A state emergency service needs a folding eight-rotor search and rescue drone. Two-person ground teams search for missing people by day and night, then drop a radio or medicine to them. They travel by car and on scheduled flights, so the craft must fit a carrying case and its batteries must be allowed in the cabin. It is set up on rough ground by one person in gloves. The loss of any one rotor or one battery must still allow a controlled landing.

The cameras must see both heat and daylight, stay level in flight, and come off without tools. The load hangs from a loop of 4 mm cord. The teams keep their 2.4 GHz pilot's radios and 5.8 GHz video receivers.

The maker is a small-batch equipment workshop. It has machining, sheet work, bonding and electronics assembly, and uses outside printers, moulders, foundries, laminators and circuit board makers.

| Item | Target or limit |
|---|---|
| Volume | 10 a year |
| Works cost | about €8,000 each; at most €2,000 a year for special tooling |
| Mass, ready to fly without load | 3.0 kg at most |
| Room in the case | 500 × 350 × 350 mm |
| Dropped load | 0.5 kg, held at 3 g |
| Hover, a fifth of the charge left | 12 min empty, 9 min loaded |
| Full thrust at nominal voltage | 1.7 times the loaded weight |
| Each battery | 100 Wh at most |
| Camera travel | pitch 90° down to 30° up; yaw 90° and roll 30° each way |
| Set-up | 2 min, no tools |
| Landing | 3 g, on one skid lying flat |
| Weather | 0 to 40 °C, drizzle |

**Design reasoning**

**Loads to design for**

I budget 2.6 kg empty and 3.1 kg loaded, a weight of 30.4 N. A rotor gives an estimated 7.7 N at 22.2 V and 9.5 N on full batteries; the structure is sized for 9.5 N. Landing at 3 g puts 91 N on one skid. The load pulls with 15 N.

**Eight rotors that fold into the case**

Eight radial arms with 180 mm propellers need a circle of at least 235 mm radius to keep the discs apart, and eight folds to undo. Four coaxial pairs need fewer arms, but full overlap costs 20 to 40% more power and leaves about 11 minutes of hover at best.

I choose an H. One arm from each side of the body carries a fore-and-aft boom. Each boom end has an upper rotor on the fixed part and a lower one on a folding section, 137 mm apart in plan. Their discs share only 13% of their area, and the blades run 73 mm apart in height. That takes four folds.

With blades stowed but sections open, the craft is about 560 mm long, so the sections must fold. They swing inward about vertical pins. The arms rise at 40° to put the booms 270 mm above the ground. The folded lower motors' shafts, which reach 48 mm below the boom axis, then pass 15 mm above the body's deck at 207 mm.

**A fold that closes without play**

A lower rotor sits 102 mm from the joint's face. Its thrust bends the joint by 9.5 × 102 = 970 N mm. The face's upper edge is 12.3 mm from the axis, so latch and pivot together hold 79 N, about 40 N each.

A threaded ring would hold this, but needs several turns at four joints. I use an over-centre lever on a link. Its toe draws into a hard rubber pad, which takes up pivot play; I estimate 120 N of pull, still to be measured. A tapered spigot takes the shear. Two rubber washers at each pivot hold a folded section where it is put.

**Tubes and legs**

Arms, booms and outer sections are 20 × 18 mm roll-wrapped carbon fibre laminate tube. Four rotors lift one arm with 38 N, 110 mm outboard of its clamp: 4,180 N mm over a section modulus of 270 mm³ is 15 MPa. Tripled at the dowel's hole it is about 46 MPa, where such laminate bears several hundred along its fibres.

The legs are 16 × 14 mm tube, leaning 22°. Landing on one flat skid gives 91 × sin 22° × 109 = 3,700 N mm at the upper socket, or 22 MPa. One beam under the belly joins both sockets, so the legs' spreading doesn't load its screws.

**Two batteries, by rule and by need**

Hovering for 12 minutes with a fifth left needs about 117 Wh, which one cabin-legal battery can't hold. Two packs of 22.2 V and 3 Ah hold 67 Wh each. An ideal diode for each keeps a dead pack from draining the other.

Eight discs of 0.204 m² in all need 184 W ideally at 25.5 N. At an assumed 40% overall efficiency that is 21 A, and 4.8 Ah lasts about 13.5 minutes. Loaded, it is 27 A and about 10.5 minutes. One pack may give 45 A, so it can carry a loaded hover alone.

The packs slide in from the tail onto blind-mate connectors. A spring holds each on its catch and pushes it out by 6 mm when the catch is pressed.

**Rotor drives**

The motors are bought 2208 outrunners of 750 rpm/V, which give 0.0127 N m per ampere. Full throttle at 22.2 V takes 7.4 A, or 0.09 N m; the limit of 11.3 A gives 0.14 N m. The propeller sits directly on the 3 mm shaft, which turns in two 3 × 7 × 3 bearings, so no reducer is needed.

A 1.6 g blade with its centre about 41 mm out pulls with about 170 N at 15,500 rpm. Its 2 mm stainless pin stands in double shear at 27 MPa. The hub is milled from 7075 aluminium.

**Camera and drop**

Three direct-drive gimbal motors turn the cameras. If the balance is within 0.5 mm, even 0.32 kg asks for only 0.0016 N m of the 0.03 N m available. Hard stops 3° past the working range protect the leads. The gimbal slides out on a dovetail after a thumb screw and a plunger are released. Its aluminium housing is also the cameras' heat sink.

The load hangs on a 4 mm steel pin across a 6 mm gap, so the servo carries none of its weight. With friction of 0.3 at loop and guide, pulling the pin takes 9 N on an 8 mm crank: 0.07 N m against 0.1 rated.

**Making ten a year**

One mould for a body shell would use up the year's tooling money. Shells, chassis, joints and battery cases are therefore sintered PA12, with 2 mm shell walls, heat-set inserts, and reamed holes where pivots turn. Two prints shrink unlike, so one pilot locates the body shell, one clocks it in a slot, and two stand free.

Tubes are sawn and slotted from stock. Flat plates and rubber pads are laser-cut, which needs no die. Pins and bushes are turned.

**Wires and heat**

Twelve phase wires and four light wires run inside each arm; five cross each fold through the open bore. Rubber edging lines the outlets. The upper motors' spare wire hangs in tied loops beside the booms, which is easy to repair but exposed. They can snag on branches, so they need a guard, which isn't in the model yet. A 25 mm fan blows filtered air over the video transmitter and speed controllers and out at the tail.

**Assembly and service**

The chassis takes its nut bars and ejectors, goes into the lower shell, and receives the leg beam. Body shell and legs follow. Each boom, liner and arm is bonded with its harness drawn through, then clamped into the chassis. Boards, nose, release and top cover come next, then hinges, sections, latches and motors. Gimbal and batteries slide in last. Motors unscrew on their plates, and their wires unplug.

**Check against the brief**

- Volume and cost: not costed. Printing, stock tube and laser cutting avoid moulds and dies, but bought parts, outside work and hours must be added up before release.
- Mass: to be confirmed by weighing; estimated at 2.6 kg.
- Case: met, about 410 × 315 × 318 mm over the open latches.
- Load: to be tested at 15 N. The pin itself sees under 4 MPa, and the 4 mm cord fits its 6 mm gap.
- Hover: to be tested; estimated 13.5 and 10.5 minutes.
- Thrust: to be tested. The centre of mass lies about 15 mm behind the thrust centre, because the packs sit in the tail. Trimming that costs about 6%, leaving an estimated 1.9 times the loaded weight.
- Loss of a rotor or battery: to be tested. With an upper rotor lost, the rest still give 46 N in balance; with a rear lower one lost, about 39 N, against a loaded weight of 30.4 N. One pack bears full throttle only for seconds. On full batteries each motor takes an estimated 9 A, or 72 A in all. So a wire for each pack runs from the power board to the flight controller, live only while the pack is. If one goes dead, the flight controller caps the total at 45 A. This slows a climb, but leaves room above the 27 A of a loaded hover.
- Battery energy: met, 67 Wh of the 100 allowed. Carriage in the cabin isn't shown: the finished pack must also pass the UN 38.3 transport tests.
- Camera travel: met on all three axes, with pitch from 90° down to 30° up, yaw 90° and roll 30° each way. Heat and daylight: met by two bought cameras; how level they stay in flight is to be tested. Tool-free removal: met.
- Radios: the bought 2.4 and 5.8 GHz units match the bands, but a link to the teams' own sets isn't shown. The buyer must name their control protocol and video format before the units are chosen.
- Set-up: to be tested with gloves. Nothing needs a tool.
- Landing: to be tested, above all toe-first, which bends the legs harder than a flat landing.
- Weather: missed so far in 40 °C air, for want of a limit on long runs at high current; the rest is to be tested. Filters, a sealed switch and drained legs help, but the motors are open. If the packs are run flat at high current, copper at one power connector may reach about 100 °C. That can burn a hand or soften the plastic between the poles, so before release the flight controller must be set to ease off long runs above hover current. Temperatures measured at the power connectors in 40 °C air, at full throttle on both packs and at 45 A on one, must set how long such runs may last. The model still lacks this easing-off.

design.py (build123d, millimetres) builds the pieces and their assembly, and ends with product, the parts list, where each made piece names the folder of its shop programs. Its other words: bodies: what moves as one, the first standing still; joins: how the copies of a body hold; joints: a tree, each at 0 in the pose drawn; stops: copies that meet at the end of a range; loops: pins that close a linkage; followers: pushed along until they touch; springs: their two ends; cables: drawn only; order: each copy with the way it comes from, and how far; show: about six seconds of the product at work; bends: pressed aside as the other moves; limbs: a latch, tab or flap that bends as part of its piece; carries: the load of its use; yearly: how many are made in a year; spec: the ratings, loads, sizes and flows of such a product; drives: what moves each axis; tools: tool points with their payload; balances: it walks, flies, swims or balances. Part 1 of 5:

FILE: design.py
"""Folding eight-rotor search and rescue drone, folded for transport. The nose points to +Y."""

import functools
import math

from build123d import *


SIDES = (-1, 1)
CUT = Mode.SUBTRACT
UPWARD = (Align.CENTER, Align.CENTER, Align.MIN)
DOWNWARD = (Align.CENTER, Align.CENTER, Align.MAX)
FLIP = Rot(180, 0, 0)


def sin(degrees):
    return math.sin(math.radians(degrees))


def cos(degrees):
    return math.cos(math.radians(degrees))


# Fasteners: head diameter, head height and key of ISO 4762; flats and height of ISO 4032; heat-set inserts
CAP_HEAD = {2: (3.8, 2, 1.5), 2.5: (4.5, 2.5, 2), 3: (5.5, 3, 2.5)}
NUT = {2: (4, 1.6), 3: (5.5, 2.4)}
LOCKNUT_HEIGHT = {2: 2.2, 3: 4}
PITCH = {2: 0.4, 2.5: 0.45, 3: 0.5, 4: 0.7}
CLEARANCE = {2: 2.4, 2.5: 2.9, 3: 3.4, 4: 4.5}
INSERT_LENGTH = {2: 3, 2.5: 4, 3: 4, 4: 6}
LEAD_IN = 0.5
PLAY, SLIDE = 0.2, 0.3  # between printed faces that lie still, and that slide

# Carbon tubes
TUBE_D, LEG_D, TUBE_WALL = 20, 16, 1
SOCKET_PLAY, BOND_PLAY = 0.1, 0.3  # in a clamped or reamed socket, and in a bonded one
NOTCH_W, NOTCH_DEPTH = 3.2, 4  # a key in each socket clocks its tube
KEY_W = 3
SLIT = 1.5
OUTLET, EDGING = (18, 10), 0.8  # a motor's wires leave the tube through a slot with a rubber edge

# Fixed frame
BOOM_X, BOOM_Z, BOOM_LENGTH = 156, 270, 250
BOOM_WINDOW, LINER_PLAY, LINER_FLANGE = (16, 13), 0.1, 1.2  # the harness passes from the main arm through a liner
BOOM_OUTLET_Y = 49  # for the upper motor's wires
ARM_SLOPE, ARM_START, ARM_LENGTH = 40, 13, 156
TEE_D, TEE_LENGTH, TEE_BRANCH_D, TEE_REACH = 27, 54, 26, 44
TEE_SCREWS = (30, 37)
ARM_COLLAR_D, ARM_COLLAR_START, ARM_COLLAR_R, ARM_COLLAR_GAP = 26, 105, 2, 0.5
LUG_HALF, LUG_DROP, LUG_DEPTH = 4, 14.5, 18  # clamp lugs under a tube
NUT_SINK, NUT_PLAY = 1.2, 0.05  # a snug hexagon pocket holds each clamp's nut and keeps it from turning

# Fold hinge: X runs out along the boom from the pivot, Y outboard
PIVOT_Y, PIVOT_OFFSET, FOLD_RANGE = 131, 17.5, 172.5
BARREL_R, FACE_X, BLOCK_START, SHOULDER_Z = 13, 4, -65, 4
BLOCK_BORE, RECESS_D, RECESS_DEPTH = 17, 24, 1.5
BLOCK_SCREWS = (-53, -47, -20, -14)
KNUCKLE_R, KNUCKLE_HALF, HINGE_ARM_HALF, FORK_GAP, FORK_HALF = 4.3, 3.8, 3.5, 4.95, 8.5
CHEEK_R, CHEEK_LEAD_IN = 4.8, 0.6
FRICTION_T = 1.5  # a washer of 80 Shore A is bonded on each side of the knuckle and squeezed by 0.35; the two hold 0.3 N m, the section's weight at 3 g
BUSH_D, BUSH_BORE, BUSH_PLAY, BUSH_EDGE, BUSH_LENGTH = 3.95, 2.05, 0.05, 0.2, 9.8
SLEEVE_END, SLEEVE_FLAT, ARM_RIB_END, ARM_BLEND = 50, 12.3, 33, 2
SLEEVE_SCREWS = (21, 27, 39, 45)
LOCK_X, LOCK_Y = 43, 16.5
OUTER_START, OUTER_LENGTH = 4.5, 115
RELIEF_X, RELIEF_D, RELIEF_T, RELIEF_BORE = 22, 18.4, 5, 4.8  # a rubber sleeve in the outer tube's mouth grips the wires; their slack for the fold runs back into the open boom
OUTER_OUTLET_X = 60  # for the lower motor's wires

# Draw latch
LATCH_OFFSET, LINK_LENGTH, LINK_W, LINK_GAP, LINK_HALF, PIVOT_HOLE = 16, 25, 5.5, 4, 8, 2.05
TOE_REACH, TOE_R, OVER_CENTRE = 7, 1.8, 2
TOE = Vector(LINK_LENGTH - TOE_REACH, LATCH_OFFSET + OVER_CENTRE)
HOOK_HALF, HOOK_ROOT, HOOK_HEIGHT = 3.7, 15.5, 21.2
HOOK_BACKLASH = 0.5  # the toe goes 0.4 deeper as the lever passes centre
SEAT_POCKET, SEAT_ROOM = ((12, 14), (TOE.X, 14), (TOE.X, 20), (16, 20), (12, 17.2)), 0.2  # in the hook, with room for its pad to bulge
SEAT_T, SEAT_SQUEEZE = 5, 1.2  # the toe draws into a pad of 90 Shore A with 120 N, after 0.1 of play in the reamed pivots; full thrust pulls with 40
PADDLE_LENGTH, LEVER_HUB_R = 15, 2.7
LINK_RANGE, LEVER_RANGE = (-13, 169), (-129, 113)

# Motor seats and rotors
UPPER_MOTOR_X, LOWER_MOTOR_X, SEAT_Z = -31, 106, 14
PLATE_CORNERS, PLATE_T, PLATE_R, PLATE_BORE = ((20, 7), (7, 14)), 2, 2, 7
PLATE_HOLES = [(x * 16.5, y * 5.2) for x in SIDES for y in SIDES]
MOTOR_HOLES = [(r * cos(a), r * sin(a)) for r, a in ((8, 45), (9.5, 135), (8, 225), (9.5, 315))]  # 16 x 19 motor cross
BASE_D, BASE_T, BELL_D, BELL_BOTTOM, BELL_TOP = 25, 3, 28, 4.5, 16.5
STATOR_D, STATOR_BOTTOM, STATOR_T, STATOR_BORE = 22, 5.5, 8, 9
BEARING_D, BEARING_W, BEARING_ZS = 7, 3, (0.5, 10.5)  # size 683
SHAFT_D, SHAFT_TOP, HUB_Z = 3, 32, 18
HUB_LENGTH, HUB_W, HUB_T, HUB_SLOT, HUB_POST_D, HUB_BORE = 20, 8, 5.5, 2.7, 5, 3.1
BLADE_PIVOT, BLADE_EYE, BLADE_ROOT_T, BLADE_ROOT_R, BLADE_SWING = 6, 2.1, 2.5, 3.2, 119
BLADE_PIN_D, BLADE_PIN_TIGHT, BLADE_PIN_HEAD, BLADE_PIN_EDGE = 2, 0.02, (3.4, 1.3), 0.15  # its head is shut in between hub and bell
# station, leading edge, trailing edge, pitch angle, thickness
BLADE_ROWS = ((4, 2.4, -2.4, 0, 2.2), (7, 3.6, -4.5, 10, 2.2), (17, 7, -11.5, 20, 1.9), (45, 5.5, -10, 15, 1.5), (70, 4, -8.5, 12, 1.2),
              (75, 3.3, -8.4, 11, 1.1), (78.5, 2, -8.4, 10, 1.1), (81, -0.5, -8.6, 10, 1), (83, -4, -9, 9, 0.9), (84, -8, -9.5, 9, 0.8))

# Tip housing and light
HOUSING_START, HOUSING_END, HOUSING_TOP, HOUSING_FLANGE = 83, 129, 17, 4.2
HOUSING_SCREWS, HOUSING_HEX_X, HOUSING_TIE_X, HOUSING_SCREW_Z = (87, 121), 93, 110, 13.2
HOUSING_ROWS = ((HOUSING_START, 6), (99, 14.5), (113, 14.5), (HOUSING_END, 6))  # station, half width at the motor's seat
CAP_FRONT, CAP_ARC_R, CAP_SPIGOT = 16, 75, 9
# height, back, half width at the back, half width at the front
CAP_ROWS = ((26, 3.5, 5.5, 6.5), (12, 0, 8, 7), (3, 0, 13, 7))
LENS_T, LENS_W, LENS_H = 4, 12, 50
LIGHT_BOARD, LIGHT_FLOOR, LIGHT_PADS = (38, 8, 1), 8.5, 1.27

# Landing gear
SKID_X, SKID_LENGTH, STRUT_LEAN, STRUT_START, STRUT_LENGTH = 98, 190, 22, 10, 127
STRUT_TOP = STRUT_START + STRUT_LENGTH
SKID_TEE_D, SKID_TEE_LENGTH, NECK_D, NECK_REACH = 21, 62, 20, 43
SOLE, SOLE_GAP = 7.3, 11  # the tee is open underneath, so that the skid lies on the ground along its length
COLLAR_D, COLLAR_TOP_D, COLLAR_LENGTH, COLLAR_TAPER, COLLAR_LAP = 26, 20, 12, 8, 4
SOCKET_MOUTH, SOCKET_D, LEG_BOLT_AT, LEG_BOLT_GRIP, STRUT_PLUG_LENGTH = 109, 24, 122, 25, 28
LEG_FLANGE, LEG_FLANGE_T = ((10, 11), (16, 19.5), (42, 19.5), (52, 12)), 6
LEG_FLANGE_HOLES = [(x, side * 15.5) for x in (20, 38) for side in SIDES]
BRIDGE_HALF, BRIDGE_DEPTH, BRIDGE_WEB, BRIDGE_CHORD = 11, 17, 6, 5  # an I-beam from socket to socket
COMPASS, COMPASS_AT, COMPASS_WAY = (16, 9, 3), 21, 4.3  # in the foot of the right strut, far from the motors' current
DRAIN_D, DRAIN_AT, DRAIN_DIP = 4, 5, 35  # rain that runs down the strut leaves on its socket's low, inboard side; keep it free of glue

# Body: heights count from the belly
BELLY_Z, SPLIT_Z, DECK_Z, WALL = 141, 26, 66, 2
BODY_HALF, TAIL_Y, TAIL_R, NOSE_START, NOSE_Y = 57.5, -134, 3, 20, 114
TAIL_TAPER, TAPER_Y = 2.5, -100
NOSE_POLES = ((BODY_HALF, NOSE_START), (BODY_HALF, 72), (62, 89), (14, NOSE_Y), (0, NOSE_Y))
# height, and how far the sides and the nose stand in
HULL_ROWS = ((0, 8, 15), (4, 4, 10), (12, 2, 5), (24, 0.6, 1.5), (38, 0, 0), (50, 0.2, 0.2), (58, 1.5, 1.5), (63, 4, 4), (66, 7, 7))
CHEEK_TOPS = ((14, 73), (-25, 65.5), (-55, 64.5), (-82, 63), (-108, 58.5), (-124, 50), (-133, 37), (-137, 26))
CHEEK_FLAT = 49.5
COVER_EDGE = ((0, -37), (13, -34.5), (24, -27), (33, -17), (42, -1), (48, 19), (50, 42), (47.5, 66), (40.5, 81.5), (21, 99), (0, 106.5))
COVER_CENTRE, COVER_LAP = 40, 3.5
COVER_ROWS = ((0, 1), (2.5, 0.985), (6, 0.92), (9.5, 0.79), (12, 0.63), (13.8, 0.44), (14.7, 0.26), (15, 0.1))
BUTTON_Y, BUTTON_W, BUTTON_LENGTH, BUTTON_GAP = 33, 24, 26, 2
BEZEL_FLOOR, SWITCH_W, SWITCH_H, SWITCH_TRAVEL = 64, 12, 5, 1
SEAL_Z, SEAL_T, SEAL_HOLE, BUTTON_BOSS_D = 72.3, 0.8, 3.6, 6  # a membrane under the button keeps the rain out
VENT = ((42.8, 11.5), (50.5, 11.5), (51.5, 19), (50, 24.5), (42.8, 24.5))
VENT_T = 3
NOSE_SPLIT_Y, NOSE_TOP = 88, 56
FAN_Y, FAN_Z, FAN_W, FAN_T, FAN_PITCH, DUCT_W = 96, 20, 25, 6, 20, 30  # it blows 0.6 l/s onto the transmitter, past the speed controllers and out of the cheeks
FAN_HOLES = [(x * FAN_PITCH / 2, y * FAN_PITCH / 2) for x in SIDES for y in SIDES]
INLET_W, INLET_CORNER, INLET_DEPTH = 24, 8, 4.5  # the seat of the cooling air's filter
INLET_SLOT_W, INLET_SLOT_PITCH, INLET_SLOTS = 2.6, 4, (10, 18, 23, 23, 18, 10)
PILOT_CAMERA_Z, PILOT_CAMERA_Y = 42, 96
TOWERS = [(side * 49, y) for side in SIDES for y in (-96, 42)]
*FREE_TOWERS, CLOCKING_TOWER, LOCATING_TOWER = TOWERS  # the front right pilot locates the body shell, the one behind it clocks it in a slot, and the left two stand free
SHELL_PILOT_D, SHELL_PILOT_H = 6.4, 1
SHELL_ROOM, SHELL_SLOT_W = 1, 3.1  # room for the far pilots, screws and heads, as two prints shrink unlike; the screws' slots are as wide as ISO 273 coarse
ARM_HOLE_D = 20.8  # in the body shell, under the arm's collar
COVER_TABS, COVER_TAB_X, COVER_SCREW_Z = (26, 57), 45, 49
NOSE_BOSSES = [(side * x, z) for x, z in ((32, 13), (36, 45)) for side in SIDES]
BELLY_HOLE, BELLY_HOLE_D = (0, 25), 9

# Batteries: Y is 0 at the front face and negative behind it, heights count from the underside
BATTERY_X, BATTERY_Z, BULKHEAD_Y, BAY_HALF = 21, 6, -20, 41
OVER_TRAVEL = 1  # a battery goes in so much further than it latches, for the barb to snap in; the ejector then pushes it back onto the barb
BATTERY_Y = BULKHEAD_Y - OVER_TRAVEL
BATTERY_W, BATTERY_LENGTH, BATTERY_H, BATTERY_CHAMFER = 38, 113, 59, 4
BATTERY_CREASE, BATTERY_FACET = -60, (4, 46)
CASE_WALL, CASE_FLOOR, LID_T, LID_BOSS_END = 2.2, 3, 4, -10.5
RIB_PLATE, RIB_PLATE_Y, RIB_PITCH, RIB_GROOVE, RIB_COUNT, RIB_DEPTH = (28, 33, 3), -22, 2.4, 1.5, 11, 1.5
GAUGE, GAUGE_Y, GRIP_SLOT = (17, 4.5), -102, (25, 2.5)
ARROW_R, ARROW_DEPTH, ARROW_Y, ARROW_Z = 1.8, 0.4, -47, 3.5  # sunk in the top, and in the back over the catch
PAD, PAD_T, PAD_SINK, PAD_X, PAD_ZS = ((0, 0), (-6.5, 0), (-6.5, -6.5), (-3, -11), (0, -11)), 1.5, 0.5, 17.6, (1.2, 45.2)
GUIDE_Z, GUIDE_H, GUIDE_DEPTH, GUIDE_END = 12.5, 3, 1.1, -99
GUIDE_FLARE, GUIDE_MOUTH, RAIL_NOSE = 2, 9, 8  # the grooves' mouths are flared, and the rails' ends tapered
CELLS, CELLS_Y, LID_SPIGOT = (32, 100, 43), -8.2, 2  # the cells fill the case from end to end
END_PAD_T, END_PAD_SQUEEZE, END_PAD_W, SWELL = 3, 0.8, 6, 4  # foam at both ends of the cells, and over them for their swelling
CELLS_END, CELLS_TOP = CELLS_Y - CELLS[1], CASE_FLOOR + CELLS[2]
CELL_STOP_Y, GUARD_Z = CELLS_END - END_PAD_T + END_PAD_SQUEEZE, CELLS_TOP + SWELL
GUARD_BOARD, GUARD_Y, HEAT_PAD, HEAT_SQUEEZE = (20, 68, 3), -20, (16, 14, 3), 0.5
HEAT_Z = BATTERY_H - RIB_PLATE[2] - HEAT_PAD[2] + HEAT_SQUEEZE
PLUG_Z, PLUG_SIZE, PLUG_PITCH, PLUG_BODY, PLUG_NOSE, PLUG_LEAD_IN, CONTACT = 49.5, (18, 9), 7.2, 6, 8, 1.2, (1, 6, 4)  # blind-mate blade connector
FLANGE, FLANGE_PITCH, FLANGE_PAD, FLOAT = (35, 9, 2.5), 28, 1, 1  # the socket floats on two rubber mounts
EJECTOR_X, EJECTOR_Z, EJECTOR_STROKE, EJECTOR_HEAD, EJECTOR_WALL = 9.5, 38, 6, (8, 10), 3
EJECTOR_STEM, EJECTOR_LENGTH, EJECTOR_THREAD, EJECTOR_EDGE, EJECTOR_BOSS_D = 3, 38, 7, 0.4, 11
EJECTOR_SPRING_D, EJECTOR_WIRE, EJECTOR_COILS, EJECTOR_FREE, EJECTOR_FITTED = 7, 0.8, 11, 27, 14  # 20 N with the battery latched and 11 with it out; its plug parts with 8
LID_SCREWS = [(side * 13.3, 50) for side in SIDES]
TRAY_HALF, TRAY_T, TRAY_END, TONGUE_HALF, TONGUE_T, TONGUE_ROOT = 16, 4, -115.5, 8.2, 2, -84
BARB_Y, BARB_H, BARB_LENGTH, BARB_HOOK, CATCH_SWING = -107, 1.5, 3.6, 0.25, 4.6  # the barb is undercut, so that the ejector's push keeps it in
TRAY_SCREWS, TRAY_SCREW_X = (-13, -79), 8

# Chassis and avionics
BULKHEAD_T, FLOOR_T, BOSS_TOP = 3, 3, 9
CLAMP_START, CLAMP_LENGTH, CLAMP_HALF, CLAMP_TOP, CLAMP_CROWN, CLAMP_GAP, CLAMP_FLANGE = 143, 22, 16.5, 12.5, 3.5, 0.5, 4.5
CLAMP_SEAT_D, CLAMP_HOLES = 5, [(x, side * 13.5) for x in (5, 17) for side in SIDES]
DOWEL_D, DOWEL_TIGHT, DOWEL_LENGTH, DOWEL_HEAD, DOWEL_EDGE, DOWEL_HOLE_D = 4, 0.03, 4.2, (6, 1), 0.3, 4.1  # from the cap through the arm's wall
NUT_BAR, NUT_BAR_DEPTH, NUT_BAR_THREAD = (17, 6, 3), 7, 2.5  # it takes two of a cap's screws, which are tightened to 0.25 N m
STACK_PITCH, STACK_Y, ESC_X, ESC_Z, ESC_W, BOARD_T = 30.5, 50, 21.5, 10, 40, 1.6
STACK_HOLES = [(x * STACK_PITCH / 2, y * STACK_PITCH / 2) for x in SIDES for y in SIDES]
SPACER_H, SOFT_MOUNT_D, SOFT_MOUNT_H, CONTROLLER_W = 22, 6, 8, 36
SPACER, SOFT_MOUNT = (SPACER_H, 5.6, 5), (SOFT_MOUNT_H, 6, 4)  # height, stud and tapped depth
POWER_BOARD = (82, 42)
POWER_HOLES = [(x * (ESC_X + STACK_PITCH / 2), y * STACK_PITCH / 2) for x in SIDES for y in SIDES]
POWER_PADS, POWER_PAD_Y, POWER_PAD_HOLE = (30, 22.5), -9.5, 3  # a battery's plus and minus
LIGHT_SOCKET, AVIONICS_SOCKET_X, SWITCH_SOCKET_X, EDGE_SOCKET_Y, SOCKET_PITCH = (26, -17.5), -3.7, 7.7, -14.7, 2  # JST PH
STACK_PLUG, STACK_PLUG_Y, STACK_NOSE = (8, 16, 8), 3, 7  # XT60: the power board plugs onto the speed controllers
XT60_PITCH, XT60_HOLE = 7.2, 4.5
PHASE_PLUG, PHASE_NOSE, PHASE_PITCH = (18.6, 8, 7.6), 6, 3  # it passes through the arm's hole in the shell
POWER_Z = ESC_Z + BOARD_T + SPACER_H
CONTROLLER_Z = POWER_Z + BOARD_T + SOFT_MOUNT_H
MAST_Y, MAST_HALF, MAST_TOP, GNSS_Y = 79, 15, 54, 89
RECEIVER_Z, VIDEO, VIDEO_EAR = 43, (26, 26, 7), (6, 2)  # the transmitter's holes lie on the 20 square, as the fan's do
VIDEO_GROOVE, VIDEO_PITCH, VIDEO_GROOVES = (1.5, 3), 2.5, 10

# Gimbal and its quick release
GIMBAL_Y, GIMBAL_Z, DAMPER_D, DAMPER_H = 68, 51, 8, 8
CAMERA_X, CAMERA_Y = -9, 11  # the camera stands so far off the roll and yaw axes that it balances the motors
DAMPER = (DAMPER_H, 6, 4)
DAMPER_HOLES = [(x * 23, y * 12) for x in SIDES for y in SIDES]
SHOE, DOVETAIL_HALF, DOVETAIL_H, DOVETAIL_LEAN, SHOE_STOP, SHOE_FLARE = (56, 36, 3), 15, 8, 4, -13, 1.5
PLUNGER_Y, PLUNGER_Z, PLUNGER_D, PLUNGER_TIP, PLUNGER_STROKE, PLUNGER_BOSS_END, RAMP = 4, -7, 3, 10, 4.5, 35, 20
PLUNGER_STEM, PLUNGER_THREAD, PLUNGER_LENGTH = 2.5, 5, 30
PLUNGER_COLLAR, PLUNGER_COLLAR_D = (6, 8), 4.8  # pulled, the collar stops on a ledge of 0.5 round the spring's bore
KNOB_D, KNOB_LENGTH, PLUNGER_EDGE, PLUNGER_HOLE = 10, 10, 0.4, 3.5
SPRING_D, SPRING_WIRE, SPRING_COILS, SPRING_FREE, SPRING_FITTED = 3.5, 0.4, 14, 18, 14  # 2 N seated and 4.5 pulled
THUMB_D, THUMB_LENGTH, THUMB_THREAD, THUMB_KNOB, THUMB_POINT, THUMB_TIP, THUMB_BOSS_END = 4, 19, 14, (12, 6), 1.5, -11.3, -22  # the screw that clamps the dovetail
THUMB_DRAW, THUMB_TURNS = 0.4, 4  # its seat lies so far ahead of it and below, so that its point draws the pod aft and up
CONTACTS, CONTACT_PINS, CONTACT_FITTED = (14, 3, 5), 8, 1  # the sprung pins stand 2.5 high when free
POD, POD_LID_T, POD_HOLES = (46, 40, 11), 2, [(x * 19, y * 16) for x in SIDES for y in SIDES]
PANCAKE_D, PANCAKE_H, PANCAKE_BORE = 28, 13, 5
PANCAKE_HOLES = [(8 * cos(a), 8 * sin(a)) for a in range(45, 360, 90)]
YOKE_T, YOKE_W, YOKE_BEND, YOKE_GRIP, YOKE_LEAD, ROLL_FACE = 6, 18, 16, 3, 8, -35
YAW_LEAD_Y, YAW_LEAD_D = 11.5, 3
YAW_RANGE, ROLL_RANGE, PITCH_RANGE = (-90, 90), (-30, 30), (-90, 30)  # the controller's
STOP_BEYOND, STOP_D, STOP_R, STOP_LAP, STOP_GAP = 3, 6, 18, 3, 1  # hard stops so many degrees beyond them keep the leads from winding up when the power is off
YAW_STOP_R, YAW_STOP_DROP, YAW_LUG = 25, CAP_HEAD[2][1] + STOP_GAP, (4, 6)  # the yaw arm's post passes under the pod's screws
PITCH_LUG_AT, PITCH_LUG_H = -sum(PITCH_RANGE) / 2, STOP_LAP + STOP_GAP  # it points ahead in the middle of the range
PITCH_LUG = (STOP_R * cos(PITCH_LUG_AT), STOP_R * sin(PITCH_LUG_AT))
CAMERA_HALF, CAMERA_LID_T, CAMERA_END, CAMERA_WALL, CAMERA_FRONT, CAMERA_FRONT_R = 26, 1, 2, 1.2, 20.5, 3
ROOM_BACK, ROOM_FRONT, ROOM_HALF, ROOM_R = -17.5, 18.5, 14, 6.5  # inside the camera's housing
CORE_W, CORE_XS, CORE_Y, CORE_THREADS, WINDOW_D, WINDOW_T, WINDOW_LEDGE = 21, (-12.5, 10.5), -11, (4, 12), 16, 1, 1
CORE_Z = CORE_W / 2 - ROOM_HALF
FIN_H, FIN_GAP, FIN_PITCH = 3.5, 4.5, (CORE_XS[1] - CORE_XS[0]) / 4  # 145 cm2 shed 4.5 W at 26 K over the air on the ground, and at 10 in flight
FIN_GAPS = [CORE_XS[0] + k * FIN_PITCH for k in range(-1, 7)]
CAMERA_HOLE_D, LEAD_BUSH_TIGHT, LEAD_BUSH_FLANGE = 7, 0.04, (9, 0.6)  # a bush keeps the leads off the metal's edge
LID_REACH = 2.4  # of the lid's screws from the room's wall
CAMERA_LID_HOLES = [(0, ROOM_HALF + LID_REACH), (ROOM_BACK - LID_REACH, 0), (0, -ROOM_HALF - LID_REACH)]
PROCESSOR, PROCESSOR_X, PROCESSOR_PAD, GYRO, GYRO_X = (30, 22, 4), -6, 1, (8, 8, 3), 15

# Load release
RELEASE_Y, RELEASE_T = -26, 3  # the load's line swings 30 degrees forward before it meets the gimbal
PIN_D, PIN_Z, PIN_LENGTH, PIN_EYE, PIN_FLAT, PIN_FLAT_LENGTH, PIN_EDGE = 4, -19, 36, 3, 1, 7, 0.8
PIN_GUIDE, CLEVIS_FRONT, CLEVIS_LENGTH = 4.1, 8, 26
CLEVIS_GAP, CRANK_R, CRANK_SWING, CRANK_Y, CRANK_Z = 6, 8, 45, -48, -12
ROD_LENGTH, ROD_W, ROD_T, ROD_EYE, ROD_BUSH_LENGTH = 16, 6, 1.5, 3, 1.8
SERVO, SERVO_OFFSET, SERVO_WALL_X, SERVO_SCREWS = (23, 12), 5.5, -10.5, 28  # micro servo

CORNERS = {"front left": (-1, 1, 139, 100, 46), "rear right": (1, -1, 134, 145, 62), "front right": (1, 1, 130, 58, 62), "rear left": (-1, -1, 132, 19, 99)}
# Headings of the hub and its two blades: the upper rotors in the order of the corners, then the lower ones
HEADINGS = ((266, 266, 263), (118, 97, 98), (280, 272, 275), (92, 96, 95), (144, 143, 143), (316, 316, 319), (52, 51, 54), (218, 220, 218))
# Spare wire: droop, distance of its tie from the boom, its station, length and half width of the loop, colours from the top
LOOPS = ((42, 27, 54, 24, 7.5, ("red", "black", "black")), (62, 39, 58, 30, 8, ("yellow", "black", "black")),
         (25, 33, 54, 27, 12, ("blue", "black", "black")), (55, 37, 52, 30, 8, ("red", "red", "green")))
HINGE_COLOURS = (("black", "green", "yellow"), ("green", "blue", "red"), ("black", "yellow", "red"), ("green", "blue", "yellow"))
PHASE_D, LEAD_D, SIGNAL_D, FINE_D, SUPPLY_D, BULLET_D, BULLET_LENGTH = 2, 1.6, 1.2, 0.8, 3.5, 3.6, 12
STRAP_T, RIBBON_T = 0.8, 1  # in a battery: the cells' copper straps, 6 wide, and their balance lead
LANE, BEND = 2.2, 3.5  # wires lie this far apart, and bend on so many diameters


# ---------------------------------------------------------------- features that many pieces share


def facing(point, way):
    """A place whose Z axis points that way."""
    return Location(Plane(Vector(point), z_dir=Vector(way)))


def tangent_turn(point, radius, sense):
    """Where a line from the point touches a circle about the origin, as an angle."""
    return math.degrees(math.atan2(point.Y, point.X) + sense * math.acos(radius / point.length))


def rod(d, start, end, mode=Mode.ADD):
    """A round boss or bore between two points."""
    run = Vector(end) - Vector(start)
    with Locations(facing(start, run)):
        Cylinder(d / 2, run.length, align=UPWARD, mode=mode)


def slab(xs, ys, zs, mode=Mode.ADD):
    """A square pad or pocket between three pairs of limits."""
    with Locations(tuple(sum(pair) / 2 for pair in (xs, ys, zs))):
        Box(*(abs(b - a) for a, b in (xs, ys, zs)), mode=mode)


def socket(d, mouth, floor):
    """A bore with a lead-in at its mouth."""
    rod(d, mouth, floor, CUT)
    with Locations(facing(mouth, Vector(floor) - Vector(mouth))):
        Cone(d / 2 + LEAD_IN, d / 2, LEAD_IN, align=UPWARD, mode=CUT)


def holes(places, d, depth, above=0.0):
    """Holes that go down from each place, and up from it if they are counterbores."""
    with Locations(*(place * Pos(0, 0, above) for place in places)):
        Cylinder(d / 2, depth + above, align=DOWNWARD, mode=CUT)


def under(places, depth):
    return [place * Pos(0, 0, -depth) for place in places]


def insert_holes(places, thread, spare=1.0):
    holes(places, thread + 1, INSERT_LENGTH[thread] + spare)


def tube_key(point, along, outward):
    """The key that enters a tube's notch; point lies on the tube's outside, at its end."""
    with BuildSketch(Plane(Vector(point), x_dir=along, z_dir=outward).offset(0.6)) as key:
        SlotOverall(2 * NOTCH_DEPTH - PLAY, KEY_W)
    extrude(key.sketch, amount=-0.6 - TUBE_WALL)


def crosswise(point, side):
    """A place whose Z axis points across a tube that lies along X."""
    return Location(Plane(Vector(point), x_dir=(1, 0, 0), z_dir=(0, side, 0)))


def nut_pockets(places, depth):
    """Hexagons for M2 nuts, up from each place."""
    with BuildSketch(*(Plane(place) for place in places)) as pockets:
        RegularPolygon((NUT[2][0] + NUT_PLAY) / 2, 6, major_radius=False)
    extrude(pockets.sketch, amount=depth, mode=CUT)


def clamp_screws(stations, side=1):
    return [crosswise((x, side * LUG_HALF, -LUG_DROP), side) for x in stations]


def clamp_lugs(stations):
    """Lugs under a barrel along X, one for each pair of screws."""
    for first, second in zip(stations[::2], stations[1::2]):
        with BuildSketch(Plane.XZ) as lug:
            Polygon((first - 6, -10), (first - 3, -LUG_DEPTH), (second + 3, -LUG_DEPTH), (second + 4, -10), align=None)
        extrude(lug.sketch, amount=LUG_HALF + NUT_SINK, both=True)
    holes(clamp_screws(stations), CLEARANCE[2], 2 * LUG_HALF)
    for side in SIDES:
        nut_pockets(clamp_screws(stations, side), 9)


# ---------------------------------------------------------------- places

BODY = Pos(0, 0, BELLY_Z)
ARMS = [Location(Plane((side * BOOM_X, 0, BOOM_Z), x_dir=(-side * cos(ARM_SLOPE), 0, -sin(ARM_SLOPE)), z_dir=(-side * sin(ARM_SLOPE), 0, cos(ARM_SLOPE)))) for side in SIDES]
BOOMS = [Location(Plane((side * BOOM_X, 0, BOOM_Z), x_dir=(0, 1, 0), z_dir=Plane(arm).x_dir)) for side, arm in zip(SIDES, ARMS)]
LEGS = [Location(Plane((side * SKID_X, 0, LEG_D / 2), x_dir=(-side * sin(STRUT_LEAN), 0, cos(STRUT_LEAN)), z_dir=(0, side, 0))) for side in SIDES]
HANDS = [-side * end for side, end, *_ in CORNERS.values()]
HINGES = [Location((side * BOOM_X, end * PIVOT_Y, BOOM_Z), (0, 0, 90 * end)) for side, end, *_ in CORNERS.values()]
PIVOTS = [hinge * Pos(0, -hand * PIVOT_OFFSET) for hinge, hand in zip(HINGES, HANDS)]
SECTIONS = [pivot * Rot(0, 0, -hand * pose[2]) * Pos(0, hand * PIVOT_OFFSET) for pivot, hand, pose in zip(PIVOTS, HANDS, CORNERS.values())]
LINKS = [hinge * Pos(0, hand * LATCH_OFFSET) * Rot(0, 0, hand * pose[3]) for hinge, hand, pose in zip(HINGES, HANDS, CORNERS.values())]
LEVERS = [link * Pos(LINK_LENGTH, 0) * Rot(0, 0, hand * pose[4]) for link, hand, pose in zip(LINKS, HANDS, CORNERS.values())]
OUTBOARD = [Rot(0 if hand > 0 else 180, 0, 0) for hand in HANDS]
CAPS = [section * Pos(HOUSING_END, 0) for section in SECTIONS]
SEATS = [hinge * Pos(UPPER_MOTOR_X, 0, SEAT_Z) for hinge in HINGES] + [section * FLIP * Pos(LOWER_MOTOR_X, 0, SEAT_Z) for section in SECTIONS]
MOTORS = [seat * Pos(0, 0, PLATE_T) for seat in SEATS]
SPINS = [-hand for hand in HANDS] + HANDS  # 1 turns counter-clockwise from above
HUBS = [Location((motor * Pos(0, 0, HUB_Z + HUB_T / 2)).position, (0, 0, headings[0])) for motor, headings in zip(MOTORS, HEADINGS)]
BLADES = [[Location((hub * Pos(0, side * BLADE_PIVOT)).position, (0, 0, heading)) for side, heading in zip(SIDES, headings[1:])] for hub, headings in zip(HUBS, HEADINGS)]
BATTERIES = [BODY * Pos(side * BATTERY_X, BATTERY_Y, BATTERY_Z) for side in SIDES]
GIMBAL_SHOE = BODY * Pos(0, GIMBAL_Y, -DAMPER_H)
POD_TOP = -SHOE[2] - DOVETAIL_H
POD_LID = GIMBAL_SHOE * Pos(0, 0, POD_TOP - POD[2] - POD_LID_T)
GIMBAL = Pos(0, GIMBAL_Y + CAMERA_Y, GIMBAL_Z)
CAMERA = GIMBAL * Pos(CAMERA_X, 0)
YAW_FACE = POD_LID.position.Z - PANCAKE_H - GIMBAL_Z
# The gimbal motors stand on their stators' faces, within the gimbal
PITCH_MOTOR = facing((CAMERA_HALF + PANCAKE_H, 0, 0), (-1, 0, 0))
PANCAKES = [facing((0, -CAMERA_Y, YAW_FACE + PANCAKE_H), (0, 0, -1)), facing((0, ROLL_FACE - PANCAKE_H, 0), (0, 1, 0)), Pos(CAMERA_X, 0) * PITCH_MOTOR]
RELEASE = BODY * Pos(0, RELEASE_Y)
CRANK_PIN = Vector(0, CRANK_Y + CRANK_R * sin(CRANK_SWING), CRANK_Z - CRANK_R * cos(CRANK_SWING))
PIN_JOINT = Vector(0, CRANK_PIN.Y + math.sqrt(ROD_LENGTH**2 - (PIN_Z - CRANK_PIN.Z) ** 2), PIN_Z)
ROD_EYES = [facing(eye + Vector(PIN_FLAT, 0, 0), (1, 0, 0)) for eye in (CRANK_PIN, PIN_JOINT)]

# Where the screws' heads bear, in the body
CLAMPS = [BODY.inverse() * arm * Pos(CLAMP_START, 0) for arm in ARMS]
CLAMP_SCREWS = [clamp * Pos(x, y, CLAMP_FLANGE) for clamp in CLAMPS for x, y in CLAMP_HOLES]
NUT_BARS = [clamp * Pos(CLAMP_LENGTH / 2, y, -NUT_BAR_DEPTH - NUT_BAR[2]) for clamp in CLAMPS for _, y in CLAMP_HOLES[:2]]
SHELL_SCREWS = [Pos(x, y, SPLIT_Z - 5) * FLIP for x, y in TOWERS]
COVER_SCREWS = [facing((side * (COVER_TAB_X + 3), y, COVER_SCREW_Z), (side, 0, 0)) for side in SIDES for y in COVER_TABS]
NOSE_SCREWS = [facing((x, NOSE_SPLIT_Y + 2, z), (0, 1, 0)) for x, z in NOSE_BOSSES]
FAN, TRANSMITTER = Pos(0, FAN_Y, FAN_Z) * Rot(90, 0, 0), Pos(0, MAST_Y, FAN_Z) * Rot(-90, 0, 0)
FAN_SCREWS = [FAN * Pos(x, y, FAN_T) for x, y in FAN_HOLES]
TRANSMITTER_SCREWS = [TRANSMITTER * Pos(x, y, VIDEO_EAR[1]) for x, y in FAN_HOLES]
LEG_SCREWS = [Pos(side * x, y, -LEG_FLANGE_T) * FLIP for side in SIDES for x, y in LEG_FLANGE_HOLES]
DAMPERS = [Pos(x, GIMBAL_Y + y, 0) * FLIP for x, y in DAMPER_HOLES]
TRAY_FIXINGS = [Pos(side * (BATTERY_X + TRAY_SCREW_X), BATTERY_Y + y, 0) * FLIP for side in SIDES for y in TRAY_SCREWS]
RELEASE_SCREWS = [Pos(side * (BATTERY_X - TRAY_SCREW_X), BATTERY_Y + y, -RELEASE_T) * FLIP for side in SIDES for y in TRAY_SCREWS]  # into the trays' inner inserts
SOCKET_SCREWS = [facing((side * BATTERY_X + end * FLANGE_PITCH / 2, BULKHEAD_Y + 2, BATTERY_Z + PLUG_Z), (0, -1, 0)) for side in SIDES for end in SIDES]
SOCKET_GRIP = BULKHEAD_T + FLANGE_PAD - 2
EJECTORS = [facing((side * EJECTOR_X, BATTERY_Y, EJECTOR_Z), (0, 1, 0)) for side in SIDES]
EJECTOR_SEAT = EJECTOR_HEAD[1] + EJECTOR_FITTED
ESCS = [Pos(side * ESC_X, STACK_Y, ESC_Z) for side in SIDES]
SPACERS = [Pos(x, STACK_Y + y, ESC_Z + BOARD_T) for x, y in POWER_HOLES]
ESC_SCREWS = [Pos(x * (ESC_X - STACK_PITCH / 2), STACK_Y + y * STACK_PITCH / 2, ESC_Z + BOARD_T) for x in SIDES for y in SIDES]
SOFT_MOUNTS = [Pos(x, STACK_Y + y, POWER_Z + BOARD_T) for x, y in STACK_HOLES]
SERVO_FIXINGS = [facing((SERVO_WALL_X - 2, CRANK_Y - SERVO_OFFSET + side * SERVO_SCREWS / 2, CRANK_Z), (-1, 0, 0)) for side in SIDES]


# ---------------------------------------------------------------- tubes and fixed frame

# Slots in the top of each tube: station, length, width. Those at the ends are its notches
ARM_SLOTS = [(x, 2 * NOTCH_DEPTH, NOTCH_W) for x in (0, ARM_LENGTH)]
BOOM_SLOTS = [(0, *BOOM_WINDOW), *((end * BOOM_OUTLET_Y, *OUTLET) for end in SIDES), *((end * BOOM_LENGTH / 2, 2 * NOTCH_DEPTH, NOTCH_W) for end in SIDES)]
OUTER_SLOTS = [(OUTER_OUTLET_X - OUTER_START, *OUTLET), (OUTER_LENGTH, 2 * NOTCH_DEPTH, NOTCH_W)]
STRUT_SLOTS = [(0, 2 * NOTCH_DEPTH, NOTCH_W)]
LOCK_HOLE_D, LEG_BOLT_HOLE_D = 2.6, 3.1
ARM_DOWEL_X = CLAMP_START + CLAMP_LENGTH / 2 - ARM_START


def tube(d, start, end, slots=()):
    """A tube along X."""
    with BuildSketch(Plane.YZ.offset(start)) as ring:
        Circle(d / 2)
        Circle(d / 2 - TUBE_WALL, mode=CUT)
    extrude(ring.sketch, amount=end - start)
    for x, length, width in slots:
        with BuildSketch() as slot:
            with Locations((x, 0)):
                SlotOverall(length, width)
        extrude(slot.sketch, amount=d, mode=CUT)


def make_main_arm():
    with BuildPart() as arm:
        tube(TUBE_D, 0, ARM_LENGTH, ARM_SLOTS)
        rod(DOWEL_HOLE_D, (ARM_DOWEL_X, 0, 0), (ARM_DOWEL_X, 0, -TUBE_D), CUT)
    return arm.part


def make_boom():
    with BuildPart() as boom:
        tube(TUBE_D, -BOOM_LENGTH / 2, BOOM_LENGTH / 2, BOOM_SLOTS)
    return boom.part


def make_outer_tube():
    with BuildPart() as outer:
        tube(TUBE_D, 0, OUTER_LENGTH, OUTER_SLOTS)
        rod(LOCK_HOLE_D, (LOCK_X - OUTER_START, -TUBE_D, 0), (LOCK_X - OUTER_START, TUBE_D, 0), CUT)  # for the lock screw
    return outer.part


def make_strut():
    with BuildPart() as strut:
        tube(LEG_D, 0, STRUT_LENGTH, STRUT_SLOTS)
        rod(LEG_BOLT_HOLE_D, (LEG_BOLT_AT - STRUT_START, 0, -LEG_D), (LEG_BOLT_AT - STRUT_START, 0, LEG_D), CUT)
    return strut.part


def make_skid():
    with BuildPart() as skid:
        tube(LEG_D, -SKID_LENGTH / 2, SKID_LENGTH / 2)
    return skid.part


def rims(part, radius):
    return part.edges().filter_by(GeomType.CIRCLE).filter_by(lambda edge: abs(edge.radius - radius) < 1e-4)


def boom_window(x, inset=0.0):
    with BuildSketch(Plane.YZ.offset(x)) as window:
        SlotOverall(*(size - 2 * inset for size in BOOM_WINDOW))
    return window.sketch


def make_t_joint():
    """X runs down the main arm, Y along the boom."""
    with BuildPart() as tee:
        rod(TEE_D, (0, -TEE_LENGTH / 2, 0), (0, TEE_LENGTH / 2, 0))
        rod(TEE_BRANCH_D, (0, 0, 0), (TEE_REACH, 0, 0))
        fillet(tee.edges().filter_by(GeomType.BSPLINE), 3)
        fillet(rims(tee, TEE_D / 2) + rims(tee, TEE_BRANCH_D / 2), 2)
        clamp_lugs(TEE_SCREWS)
        for end in SIDES:
            socket(TUBE_D + BOND_PLAY, (0, end * TEE_LENGTH / 2, 0), (0, 0, 0))
        socket(TUBE_D + SOCKET_PLAY, (TEE_REACH, 0, 0), (ARM_START, 0, 0))
        extrude(boom_window(0), amount=ARM_START, mode=CUT)
        tube_key((ARM_START + 0.1, 0, -TUBE_D / 2), (1, 0, 0), (0, 0, -1))
        rod(TUBE_D + BOND_PLAY, (0, -8, 0), (0, 8, 0), CUT)
        slab((ARM_START + 7, TEE_REACH), (-SLIT / 2, SLIT / 2), (-LUG_DEPTH, 0), CUT)
    return tee.part


def make_boom_liner():
    """It goes through the T-joint into the boom's window: it clocks and stops the boom, and keeps the wires off the carbon's edge.."""
    bore = TUBE_D - 2 * TUBE_WALL
    with BuildPart() as liner:
        extrude(boom_window(0, LINER_PLAY), amount=ARM_START)
        rod(bore - 2 * PLAY, (ARM_START, 0, 0), (ARM_START + LINER_FLANGE, 0, 0))
        extrude(boom_window(0, LINER_PLAY + EDGING), amount=ARM_START + LINER_FLANGE, mode=CUT)
        chamfer(liner.faces().sort_by(Axis.X)[-1].inner_wires()[0].edges(), LEAD_IN)
        rod(bore - 2 * EDGING, (0, -TUBE_D, 0), (0, TUBE_D, 0), CUT)
    return liner.part


def make_arm_collar():
    """It covers the arm's hole in the shell. X runs down the arm, and its inner end follows the body's flank."""
    start, end = (ARM_COLLAR_START, 0, 0), (CLAMP_START, 0, 0)
    with BuildPart() as collar:
        rod(ARM_COLLAR_D, start, end)
        fillet(collar.edges().filter_by(GeomType.CIRCLE).sort_by(Axis.X)[0], ARM_COLLAR_R)
        socket(TUBE_D + BOND_PLAY, start, end)
        with BuildSketch(Plane(ARMS[1].inverse() * BODY * Plane.XZ.location)):
            with BuildLine():
                flank = Spline(*((BODY_HALF - side_in + ARM_COLLAR_GAP, z) for z, side_in, _ in HULL_ROWS))
                Polyline(flank @ 1, (0, DECK_Z), (0, 0), flank @ 0)
            make_face()
        extrude(amount=ARM_COLLAR_D, both=True, mode=CUT)
    return collar.part

def make_arm_clamp():
    """The cap that draws a main arm into the chassis."""
    flank = [(CLAMP_HALF, CLAMP_GAP), (CLAMP_HALF, CLAMP_FLANGE), (CLAMP_CROWN, CLAMP_TOP)]
    with BuildPart() as clamp:
        with BuildSketch(Plane.YZ):
            Polygon(*flank, *((-y, z) for y, z in flank[::-1]), align=None)
            Circle((TUBE_D + SOCKET_PLAY) / 2, mode=CUT)
        extrude(amount=CLAMP_LENGTH, dir=(1, 0, 0))
        screws = [Pos(x, y, CLAMP_FLANGE) for x, y in CLAMP_HOLES]
        holes(screws, CLEARANCE[2.5], CLAMP_FLANGE)
        holes(screws, CLAMP_SEAT_D, 0, CLAMP_TOP)
        holes([Pos(CLAMP_LENGTH / 2, 0, CLAMP_TOP)], DOWEL_D, CLAMP_TOP)
    return clamp.part


def headed_pin(d, length, head, edge):
    """Along Z from under its head."""
    with BuildPart() as pin:
        Cylinder(d / 2, length, align=UPWARD)
        chamfer(pin.edges().filter_by(GeomType.CIRCLE).sort_by(Axis.Z)[-1], edge)
        Cylinder(head[0] / 2, head[1], align=DOWNWARD)
    return pin.part


def make_arm_dowel():
    """It is pressed into the cap from above until its head lies on the crown, and so can't fall into the arm.."""
    return headed_pin(DOWEL_D + DOWEL_TIGHT, DOWEL_LENGTH, DOWEL_HEAD, DOWEL_EDGE)


NUT_BAR_HOLES = [(x - CLAMP_LENGTH / 2, 0) for x, _ in CLAMP_HOLES[::2]]


def make_nut_bar():
    with BuildPart() as bar:
        with BuildSketch():
            RectangleRounded(*NUT_BAR[:2], 1)
        extrude(amount=NUT_BAR[2])
        with Locations(*NUT_BAR_HOLES):
            Hole(NUT_BAR_THREAD / 2)
    return bar.part


# ---------------------------------------------------------------- landing gear


def make_skid_tee():
    """X runs up the strut, Z along the skid."""
    with BuildPart() as tee:
        Cylinder(SKID_TEE_D / 2, SKID_TEE_LENGTH)
        rod(NECK_D, (0, 0, 0), (NECK_REACH, 0, 0))
        fillet(tee.edges().filter_by(GeomType.BSPLINE), 5)
        fillet(rims(tee, SKID_TEE_D / 2), 1)
        chamfer(rims(tee, NECK_D / 2), LEAD_IN)
        socket(LEG_D + BOND_PLAY, (NECK_REACH, 0, 0), (STRUT_START, 0, 0))
        tube_key((STRUT_START, 0, LEG_D / 2), (1, 0, 0), (0, 0, 1))
        slab((STRUT_START, COMPASS_AT + COMPASS[0] / 2), (-COMPASS[1] / 2, COMPASS[1] / 2), (-COMPASS[2] / 2 - WALL, -COMPASS[2] / 2))  # the compass's seat
        sump = Vector(STRUT_START, -DRAIN_AT)
        rod(DRAIN_D, sump, sump - Vector(sin(DRAIN_DIP), cos(DRAIN_DIP)) * NECK_D, CUT)
        for end in SIDES:
            socket(LEG_D + BOND_PLAY, (0, 0, end * SKID_TEE_LENGTH / 2), (0, 0, 0))
        with Locations(Rot(0, 0, STRUT_LEAN) * Pos(-SKID_TEE_D, 0)):
            Box(2 * (SKID_TEE_D - SOLE), SKID_TEE_D, SKID_TEE_LENGTH, mode=CUT)
            Box(2 * SKID_TEE_D, SOLE_GAP, SKID_TEE_LENGTH, mode=CUT)
    return tee.part


def make_strut_collar():
    """It laps over the neck of a tee or socket, which ends at z = 0."""
    with BuildPart() as collar:
        with BuildSketch(Plane.XZ.shift_origin((0, 0, -COLLAR_LAP))) as section:
            Polygon((0, 0), (COLLAR_D / 2, 0), (COLLAR_D / 2, COLLAR_LENGTH - COLLAR_TAPER), (COLLAR_TOP_D / 2, COLLAR_LENGTH), (0, COLLAR_LENGTH), align=None)
            fillet(section.vertices().filter_by(lambda corner: corner.X > 1), 1.2)
        revolve()
        socket(NECK_D + BOND_PLAY, (0, 0, -COLLAR_LAP), (0, 0, 0))
        socket(LEG_D + BOND_PLAY, (0, 0, COLLAR_LENGTH - COLLAR_LAP), (0, 0, 0))
    return collar.part


def make_strut_plug():
    """Bonded into the strut's top, so that the bolt doesn't crush the tube."""
    d, hole = LEG_D - 2 * TUBE_WALL - BOND_PLAY, STRUT_TOP - LEG_BOLT_AT
    with BuildPart() as plug:
        Cylinder(d / 2, STRUT_PLUG_LENGTH, align=DOWNWARD)
        chamfer(plug.edges().filter_by(GeomType.CIRCLE), LEAD_IN)
        rod(CLEARANCE[3], (-d, 0, -hole), (d, 0, -hole), CUT)
        holes([Pos(0, side * COMPASS_WAY) for side in SIDES], 3, STRUT_PLUG_LENGTH)  # for the compass's lead
    return plug.part


def up_leg(x, y=0.0, z=0.0):
    """A point of the right leg, in the body."""
    return (BODY.inverse() * LEGS[1] * Pos(x, y, z)).position


COMPASS_EXIT = up_leg(STRUT_TOP + 2.5, COMPASS_WAY)


def make_leg_bridge():
    """Both legs' sockets on one beam under the belly, so that the screws don't bear the legs' spreading.."""
    with BuildPart() as bridge:
        rod(NECK_D, up_leg(SOCKET_MOUTH), up_leg(LEG_BOLT_AT))
        rod(SOCKET_D, up_leg(SOCKET_MOUTH + COLLAR_LAP + SLIDE), up_leg(STRUT_TOP + 14))
        rod(9, up_leg(LEG_BOLT_AT, z=-LEG_BOLT_GRIP / 2), up_leg(LEG_BOLT_AT, z=LEG_BOLT_GRIP / 2))
        split(bisect_by=Plane.XY, keep=Keep.BOTTOM)
        with BuildSketch() as flange:
            edge = [(0, BRIDGE_HALF), *LEG_FLANGE]
            Polygon(*((x, -y) for x, y in edge), *edge[::-1], align=None)
            fillet(flange.vertices().filter_by(lambda corner: corner.X > 1), 4)
        extrude(amount=-LEG_FLANGE_T)
        reach = up_leg(LEG_BOLT_AT).X - 5
        slab((0, reach), (-BRIDGE_WEB / 2, BRIDGE_WEB / 2), (-BRIDGE_DEPTH, 0))
        slab((0, reach), (-BRIDGE_HALF, BRIDGE_HALF), (-BRIDGE_DEPTH, BRIDGE_CHORD - BRIDGE_DEPTH))
        socket(LEG_D + SOCKET_PLAY, up_leg(SOCKET_MOUTH), up_leg(STRUT_TOP))
        rod(CLEARANCE[3], up_leg(LEG_BOLT_AT, z=-NECK_D), up_leg(LEG_BOLT_AT, z=NECK_D), CUT)
        holes([Pos(x, y) for x, y in LEG_FLANGE_HOLES], CLEARANCE[3], LEG_FLANGE_T)
        mirror(about=Plane.YZ)
        slab((COMPASS_EXIT.X - 2, COMPASS_EXIT.X + 2.5), (-2, SOCKET_D), (-LEG_FLANGE_T, 0), CUT)  # for the compass's lead
    return bridge.part


# ---------------------------------------------------------------- hinges, latches and tips


def octagon(end, flank, z=0.0):
    """The outline of a motor seat, by one corner of its end and one of its flank."""
    quarter = [end, flank]
    half = quarter + [(-x, y) for x, y in quarter[::-1]]
    with BuildSketch(Plane.XY.offset(z)) as outline:
        Polygon(*half, *((-x, -y) for x, y in half), align=None)
    return outline.sketch


def pedestal(seat, reach):
    """The faceted rise from a barrel to a motor plate."""
    (end_x, end_y), (flank_x, flank_y) = PLATE_CORNERS
    sections = [octagon((reach, 8), (flank_x, 11), -6), octagon((reach, 11.5), (flank_x + 1, flank_y + 1.2), 4), octagon((end_x + 0.5, end_y + 0.3), (flank_x, flank_y + 0.5), SEAT_Z)]
    loft([seat * Pos(0, 0, -SEAT_Z) * section for section in sections], ruled=True)


def shoulder():
    """It blends the end of a hinge block's pedestal into the barrel's mouth."""
    end_x, end_y = PLATE_CORNERS[0]
    corners = [Vector(end_y, SEAT_Z), Vector(BARREL_R, SHOULDER_Z), Vector(TUBE_D / 2, -SHOULDER_Z)]
    corners += [Vector(-corner.X, corner.Y) for corner in corners[::-1]]
    with BuildSketch(Plane.YZ.offset(UPPER_MOTOR_X + end_x)) as square:
        Polygon(*corners[::-1], align=None)
    radius = BARREL_R - PLAY
    with BuildSketch(Plane.YZ.offset(FACE_X)) as circle:
        with BuildLine():
            for start, end in zip(corners, corners[1:] + corners[:1]):
                RadiusArc(start.normalized() * radius, end.normalized() * radius, radius)
        make_face()
    loft([square.sketch, circle.sketch], ruled=True)


def seat_holes(seat):
    holes([seat], 25.6, 2.2)  # room for the motor's screw heads
    insert_holes([seat * Pos(x, y) for x, y in PLATE_HOLES], 2, 0.6)


def make_hinge_block(hand=1):
    seat, pivot = Pos(UPPER_MOTOR_X, 0, SEAT_Z), Vector(0, -PIVOT_OFFSET)
    boom_end = BOOM_LENGTH / 2 - PIVOT_Y
    with BuildPart() as block:
        rod(2 * BARREL_R, (BLOCK_START, 0, 0), (FACE_X, 0, 0))
        chamfer(block.edges().filter_by(GeomType.CIRCLE).sort_by(Axis.X)[0], 1)
        pedestal(seat, 32)
        shoulder()
        with BuildSketch(*(Plane.XY.offset(z) for z in (-FORK_HALF, FORK_GAP))):  # the fork's two cheeks
            Polygon((-19, -8), (-19, -11), (-8, -15), pivot + Vector(-cos(40), -sin(40)) * FACE_X, (HINGE_ARM_HALF, -PIVOT_OFFSET), (HINGE_ARM_HALF, -8), align=None)
        extrude(amount=FORK_HALF - FORK_GAP)
        with BuildPart() as eyes:  # their inner rims lead the friction washers in
            for side in SIDES:
                rod(2 * CHEEK_R, pivot + (0, 0, side * FORK_GAP), pivot + (0, 0, side * FORK_HALF))
            chamfer(rims(eyes, CHEEK_R).filter_by_position(Axis.Z, -FORK_GAP - PLAY, FORK_GAP + PLAY), CHEEK_LEAD_IN)
        with BuildSketch():  # the latch's lug
            Polygon((-11, 11), (LINK_W / 2, 11), (LINK_W / 2, LATCH_OFFSET), (-LINK_W / 2, LATCH_OFFSET), (-LINK_W / 2, 14.4), align=None)
            with Locations((0, LATCH_OFFSET)):
                Circle(LINK_W / 2)
        extrude(amount=KNUCKLE_HALF, both=True)
        clamp_lugs(BLOCK_SCREWS)
        socket(TUBE_D + SOCKET_PLAY, (BLOCK_START, 0, 0), (boom_end, 0, 0))
        rod(BLOCK_BORE, (boom_end, 0, 0), (FACE_X, 0, 0), CUT)
        with Locations(facing((FACE_X, 0, 0), (-1, 0, 0))):
            Cone(RECESS_D / 2, RECESS_D / 2 - 1, RECESS_DEPTH, align=UPWARD, mode=CUT)
        slab((FACE_X - RECESS_DEPTH, FACE_X), (-BARREL_R - 1, 0), (-7, 7), CUT)  # way for the wires
        inboard = Vector(0, -cos(ARM_SLOPE), -sin(ARM_SLOPE))
        tube_key(Vector(boom_end, 0, 0) + inboard * TUBE_D / 2, (1, 0, 0), inboard)
        slab((BLOCK_START, boom_end - 2), (-SLIT / 2, SLIT / 2), (-LUG_DEPTH, 0), CUT)
        holes([Pos(0, y, FORK_HALF) for y in (-PIVOT_OFFSET, LATCH_OFFSET)], PIVOT_HOLE, 2 * FORK_HALF)
        seat_holes(seat)
        if hand < 0:
            mirror(about=Plane.XZ, mode=Mode.REPLACE)
    return block.part


def make_hinge_block_b():
    return make_hinge_block(-1)


def make_hinge_sleeve(hand=1):
    flank = -PIVOT_OFFSET - HINGE_ARM_HALF
    with BuildPart() as sleeve:
        rod(2 * BARREL_R, (FACE_X, 0, 0), (SLEEVE_END, 0, 0))
        chamfer(sleeve.edges().filter_by(GeomType.CIRCLE).sort_by(Axis.X)[-1], 0.8)
        with Locations(facing((FACE_X, 0, 0), (-1, 0, 0))):  # the spigot takes the shear
            Cone(RECESS_D / 2 - PLAY, RECESS_D / 2 - 1.4, RECESS_DEPTH - 0.3, align=UPWARD)
        slab((FACE_X, SLEEVE_END), (-BARREL_R, BARREL_R), (SLEEVE_FLAT, BARREL_R), CUT)
        with BuildSketch():  # the hinge arm
            with BuildLine():
                Polyline((ARM_RIB_END, -14.5), (ARM_RIB_END, -11), (11, -11), (7, -14.2), (0, -PIVOT_OFFSET + HINGE_ARM_HALF - 0.3), (0, flank), (12, flank))
                TangentArc((12, flank), (ARM_RIB_END, -14.5), tangent=(1, 0))
            make_face()
            with Locations((0, -PIVOT_OFFSET)):
                Circle(KNUCKLE_R)
        extrude(amount=KNUCKLE_HALF, both=True)
        fillet(sleeve.edges(Select.NEW).filter_by(Axis.X), ARM_BLEND)
        with BuildSketch():  # the hook, undercut for the lever's toe
            Polygon((FACE_X + 1, 11), (HOOK_ROOT, 11), (HOOK_ROOT, BARREL_R + 0.5), (TOE.X, HOOK_HEIGHT - 2), (TOE.X, HOOK_HEIGHT), (TOE.X - 2.5, HOOK_HEIGHT), (FACE_X + 1, BARREL_R + 0.9), align=None)
            with Locations(TOE - Vector(HOOK_BACKLASH, 0)):
                Circle(TOE_R + PLAY, mode=CUT)
        extrude(amount=HOOK_HALF, both=True)
        with BuildSketch():
            Polygon(*SEAT_POCKET, align=None)
        extrude(amount=SEAT_T / 2 + SEAT_ROOM, both=True, mode=CUT)
        lock = facing((LOCK_X, LOCK_Y, 0), (0, 1, 0))
        with BuildSketch(Plane((LOCK_X, 0, 0), x_dir=(1, 0, 0), z_dir=(0, 0, 1))):  # the lock screw's boss flares into the barrel
            with BuildLine():
                Polyline((6.2, 11), (0, 11), (0, LOCK_Y), (3, LOCK_Y))
                RadiusArc((3, LOCK_Y), (6.2, 11), -8)
            make_face()
        revolve(axis=Axis((LOCK_X, 0, 0), (0, 1, 0)))
        clamp_lugs(SLEEVE_SCREWS)
        socket(TUBE_D + SOCKET_PLAY, (SLEEVE_END, 0, 0), (OUTER_START, 0, 0))
        rod(TUBE_D - 2 * TUBE_WALL, (0, 0, 0), (OUTER_START, 0, 0), CUT)
        slab((SLEEVE_SCREWS[0] - 8, SLEEVE_END), (-SLIT / 2, SLIT / 2), (-LUG_DEPTH, 0), CUT)
        holes([Pos(0, -PIVOT_OFFSET, KNUCKLE_HALF)], BUSH_D + BUSH_PLAY, 2 * KNUCKLE_HALF)
        insert_holes([lock], 2.5, 0.3)
        holes([lock], CLEARANCE[2.5], LOCK_Y)
        if hand < 0:
            mirror(about=Plane.XZ, mode=Mode.REPLACE)
    return sleeve.part


def make_hinge_sleeve_b():
    return make_hinge_sleeve(-1)


def bush(d, length):
    with BuildPart() as part:
        Cylinder(d / 2, length, align=UPWARD)
        chamfer(part.edges().filter_by(GeomType.CIRCLE).sort_by(Axis.Z)[-1], BUSH_EDGE)
        Hole(BUSH_BORE / 2)
    return part.part


def make_hinge_bush():
    """It enters the fork with play, and the screw draws the cheeks onto it."""
    return bush(BUSH_D, BUSH_LENGTH)


def make_friction_washer():
    """It keeps a folded section where it is put, and the bush in the knuckle while the two go into the fork.."""
    with BuildPart() as washer:
        Cylinder(KNUCKLE_R, FRICTION_T, align=UPWARD)
        Hole((BUSH_D - BUSH_PLAY) / 2)
    return washer.part


def make_cable_sleeve():
    with BuildPart() as sleeve:
        Cylinder(RELIEF_D / 2, RELIEF_T)
        Hole(RELIEF_BORE / 2)
    return sleeve.part


def make_latch_pad():
    """It lies in the hook's pocket: its spring takes up the pins' play and keeps the lever past centre.."""
    (_, floor), (front, _), *roof = SEAT_POCKET
    with BuildPart() as pad:
        with BuildSketch():
            Polygon(SEAT_POCKET[0], (HOOK_ROOT, floor), (front, TOE.Y - TOE_R), *roof, align=None)
            with Locations(TOE + Vector(SEAT_SQUEEZE, 0)):
                Circle(TOE_R, mode=CUT)
        extrude(amount=SEAT_T / 2, both=True)
    return pad.part


def make_latch_link():
    with BuildPart() as link:
        with BuildSketch():
            SlotCenterPoint((LINK_LENGTH / 2, 0), (LINK_LENGTH, 0), LINK_W)
        extrude(amount=LINK_HALF, both=True)
        chamfer(link.faces().filter_by(Axis.Z).edges(), 0.4)
        slab((-LINK_W, LINK_LENGTH + LINK_W), (-LINK_W, LINK_W), (-LINK_GAP, LINK_GAP), CUT)
        slab((3.4, 7), (0.3, LINK_W / 2), (-LINK_GAP, LINK_GAP))  # the web that ties the two bars
        holes([Pos(x, 0, LINK_HALF) for x in (0, LINK_LENGTH)], PIVOT_HOLE, 2 * LINK_HALF)
    return link.part
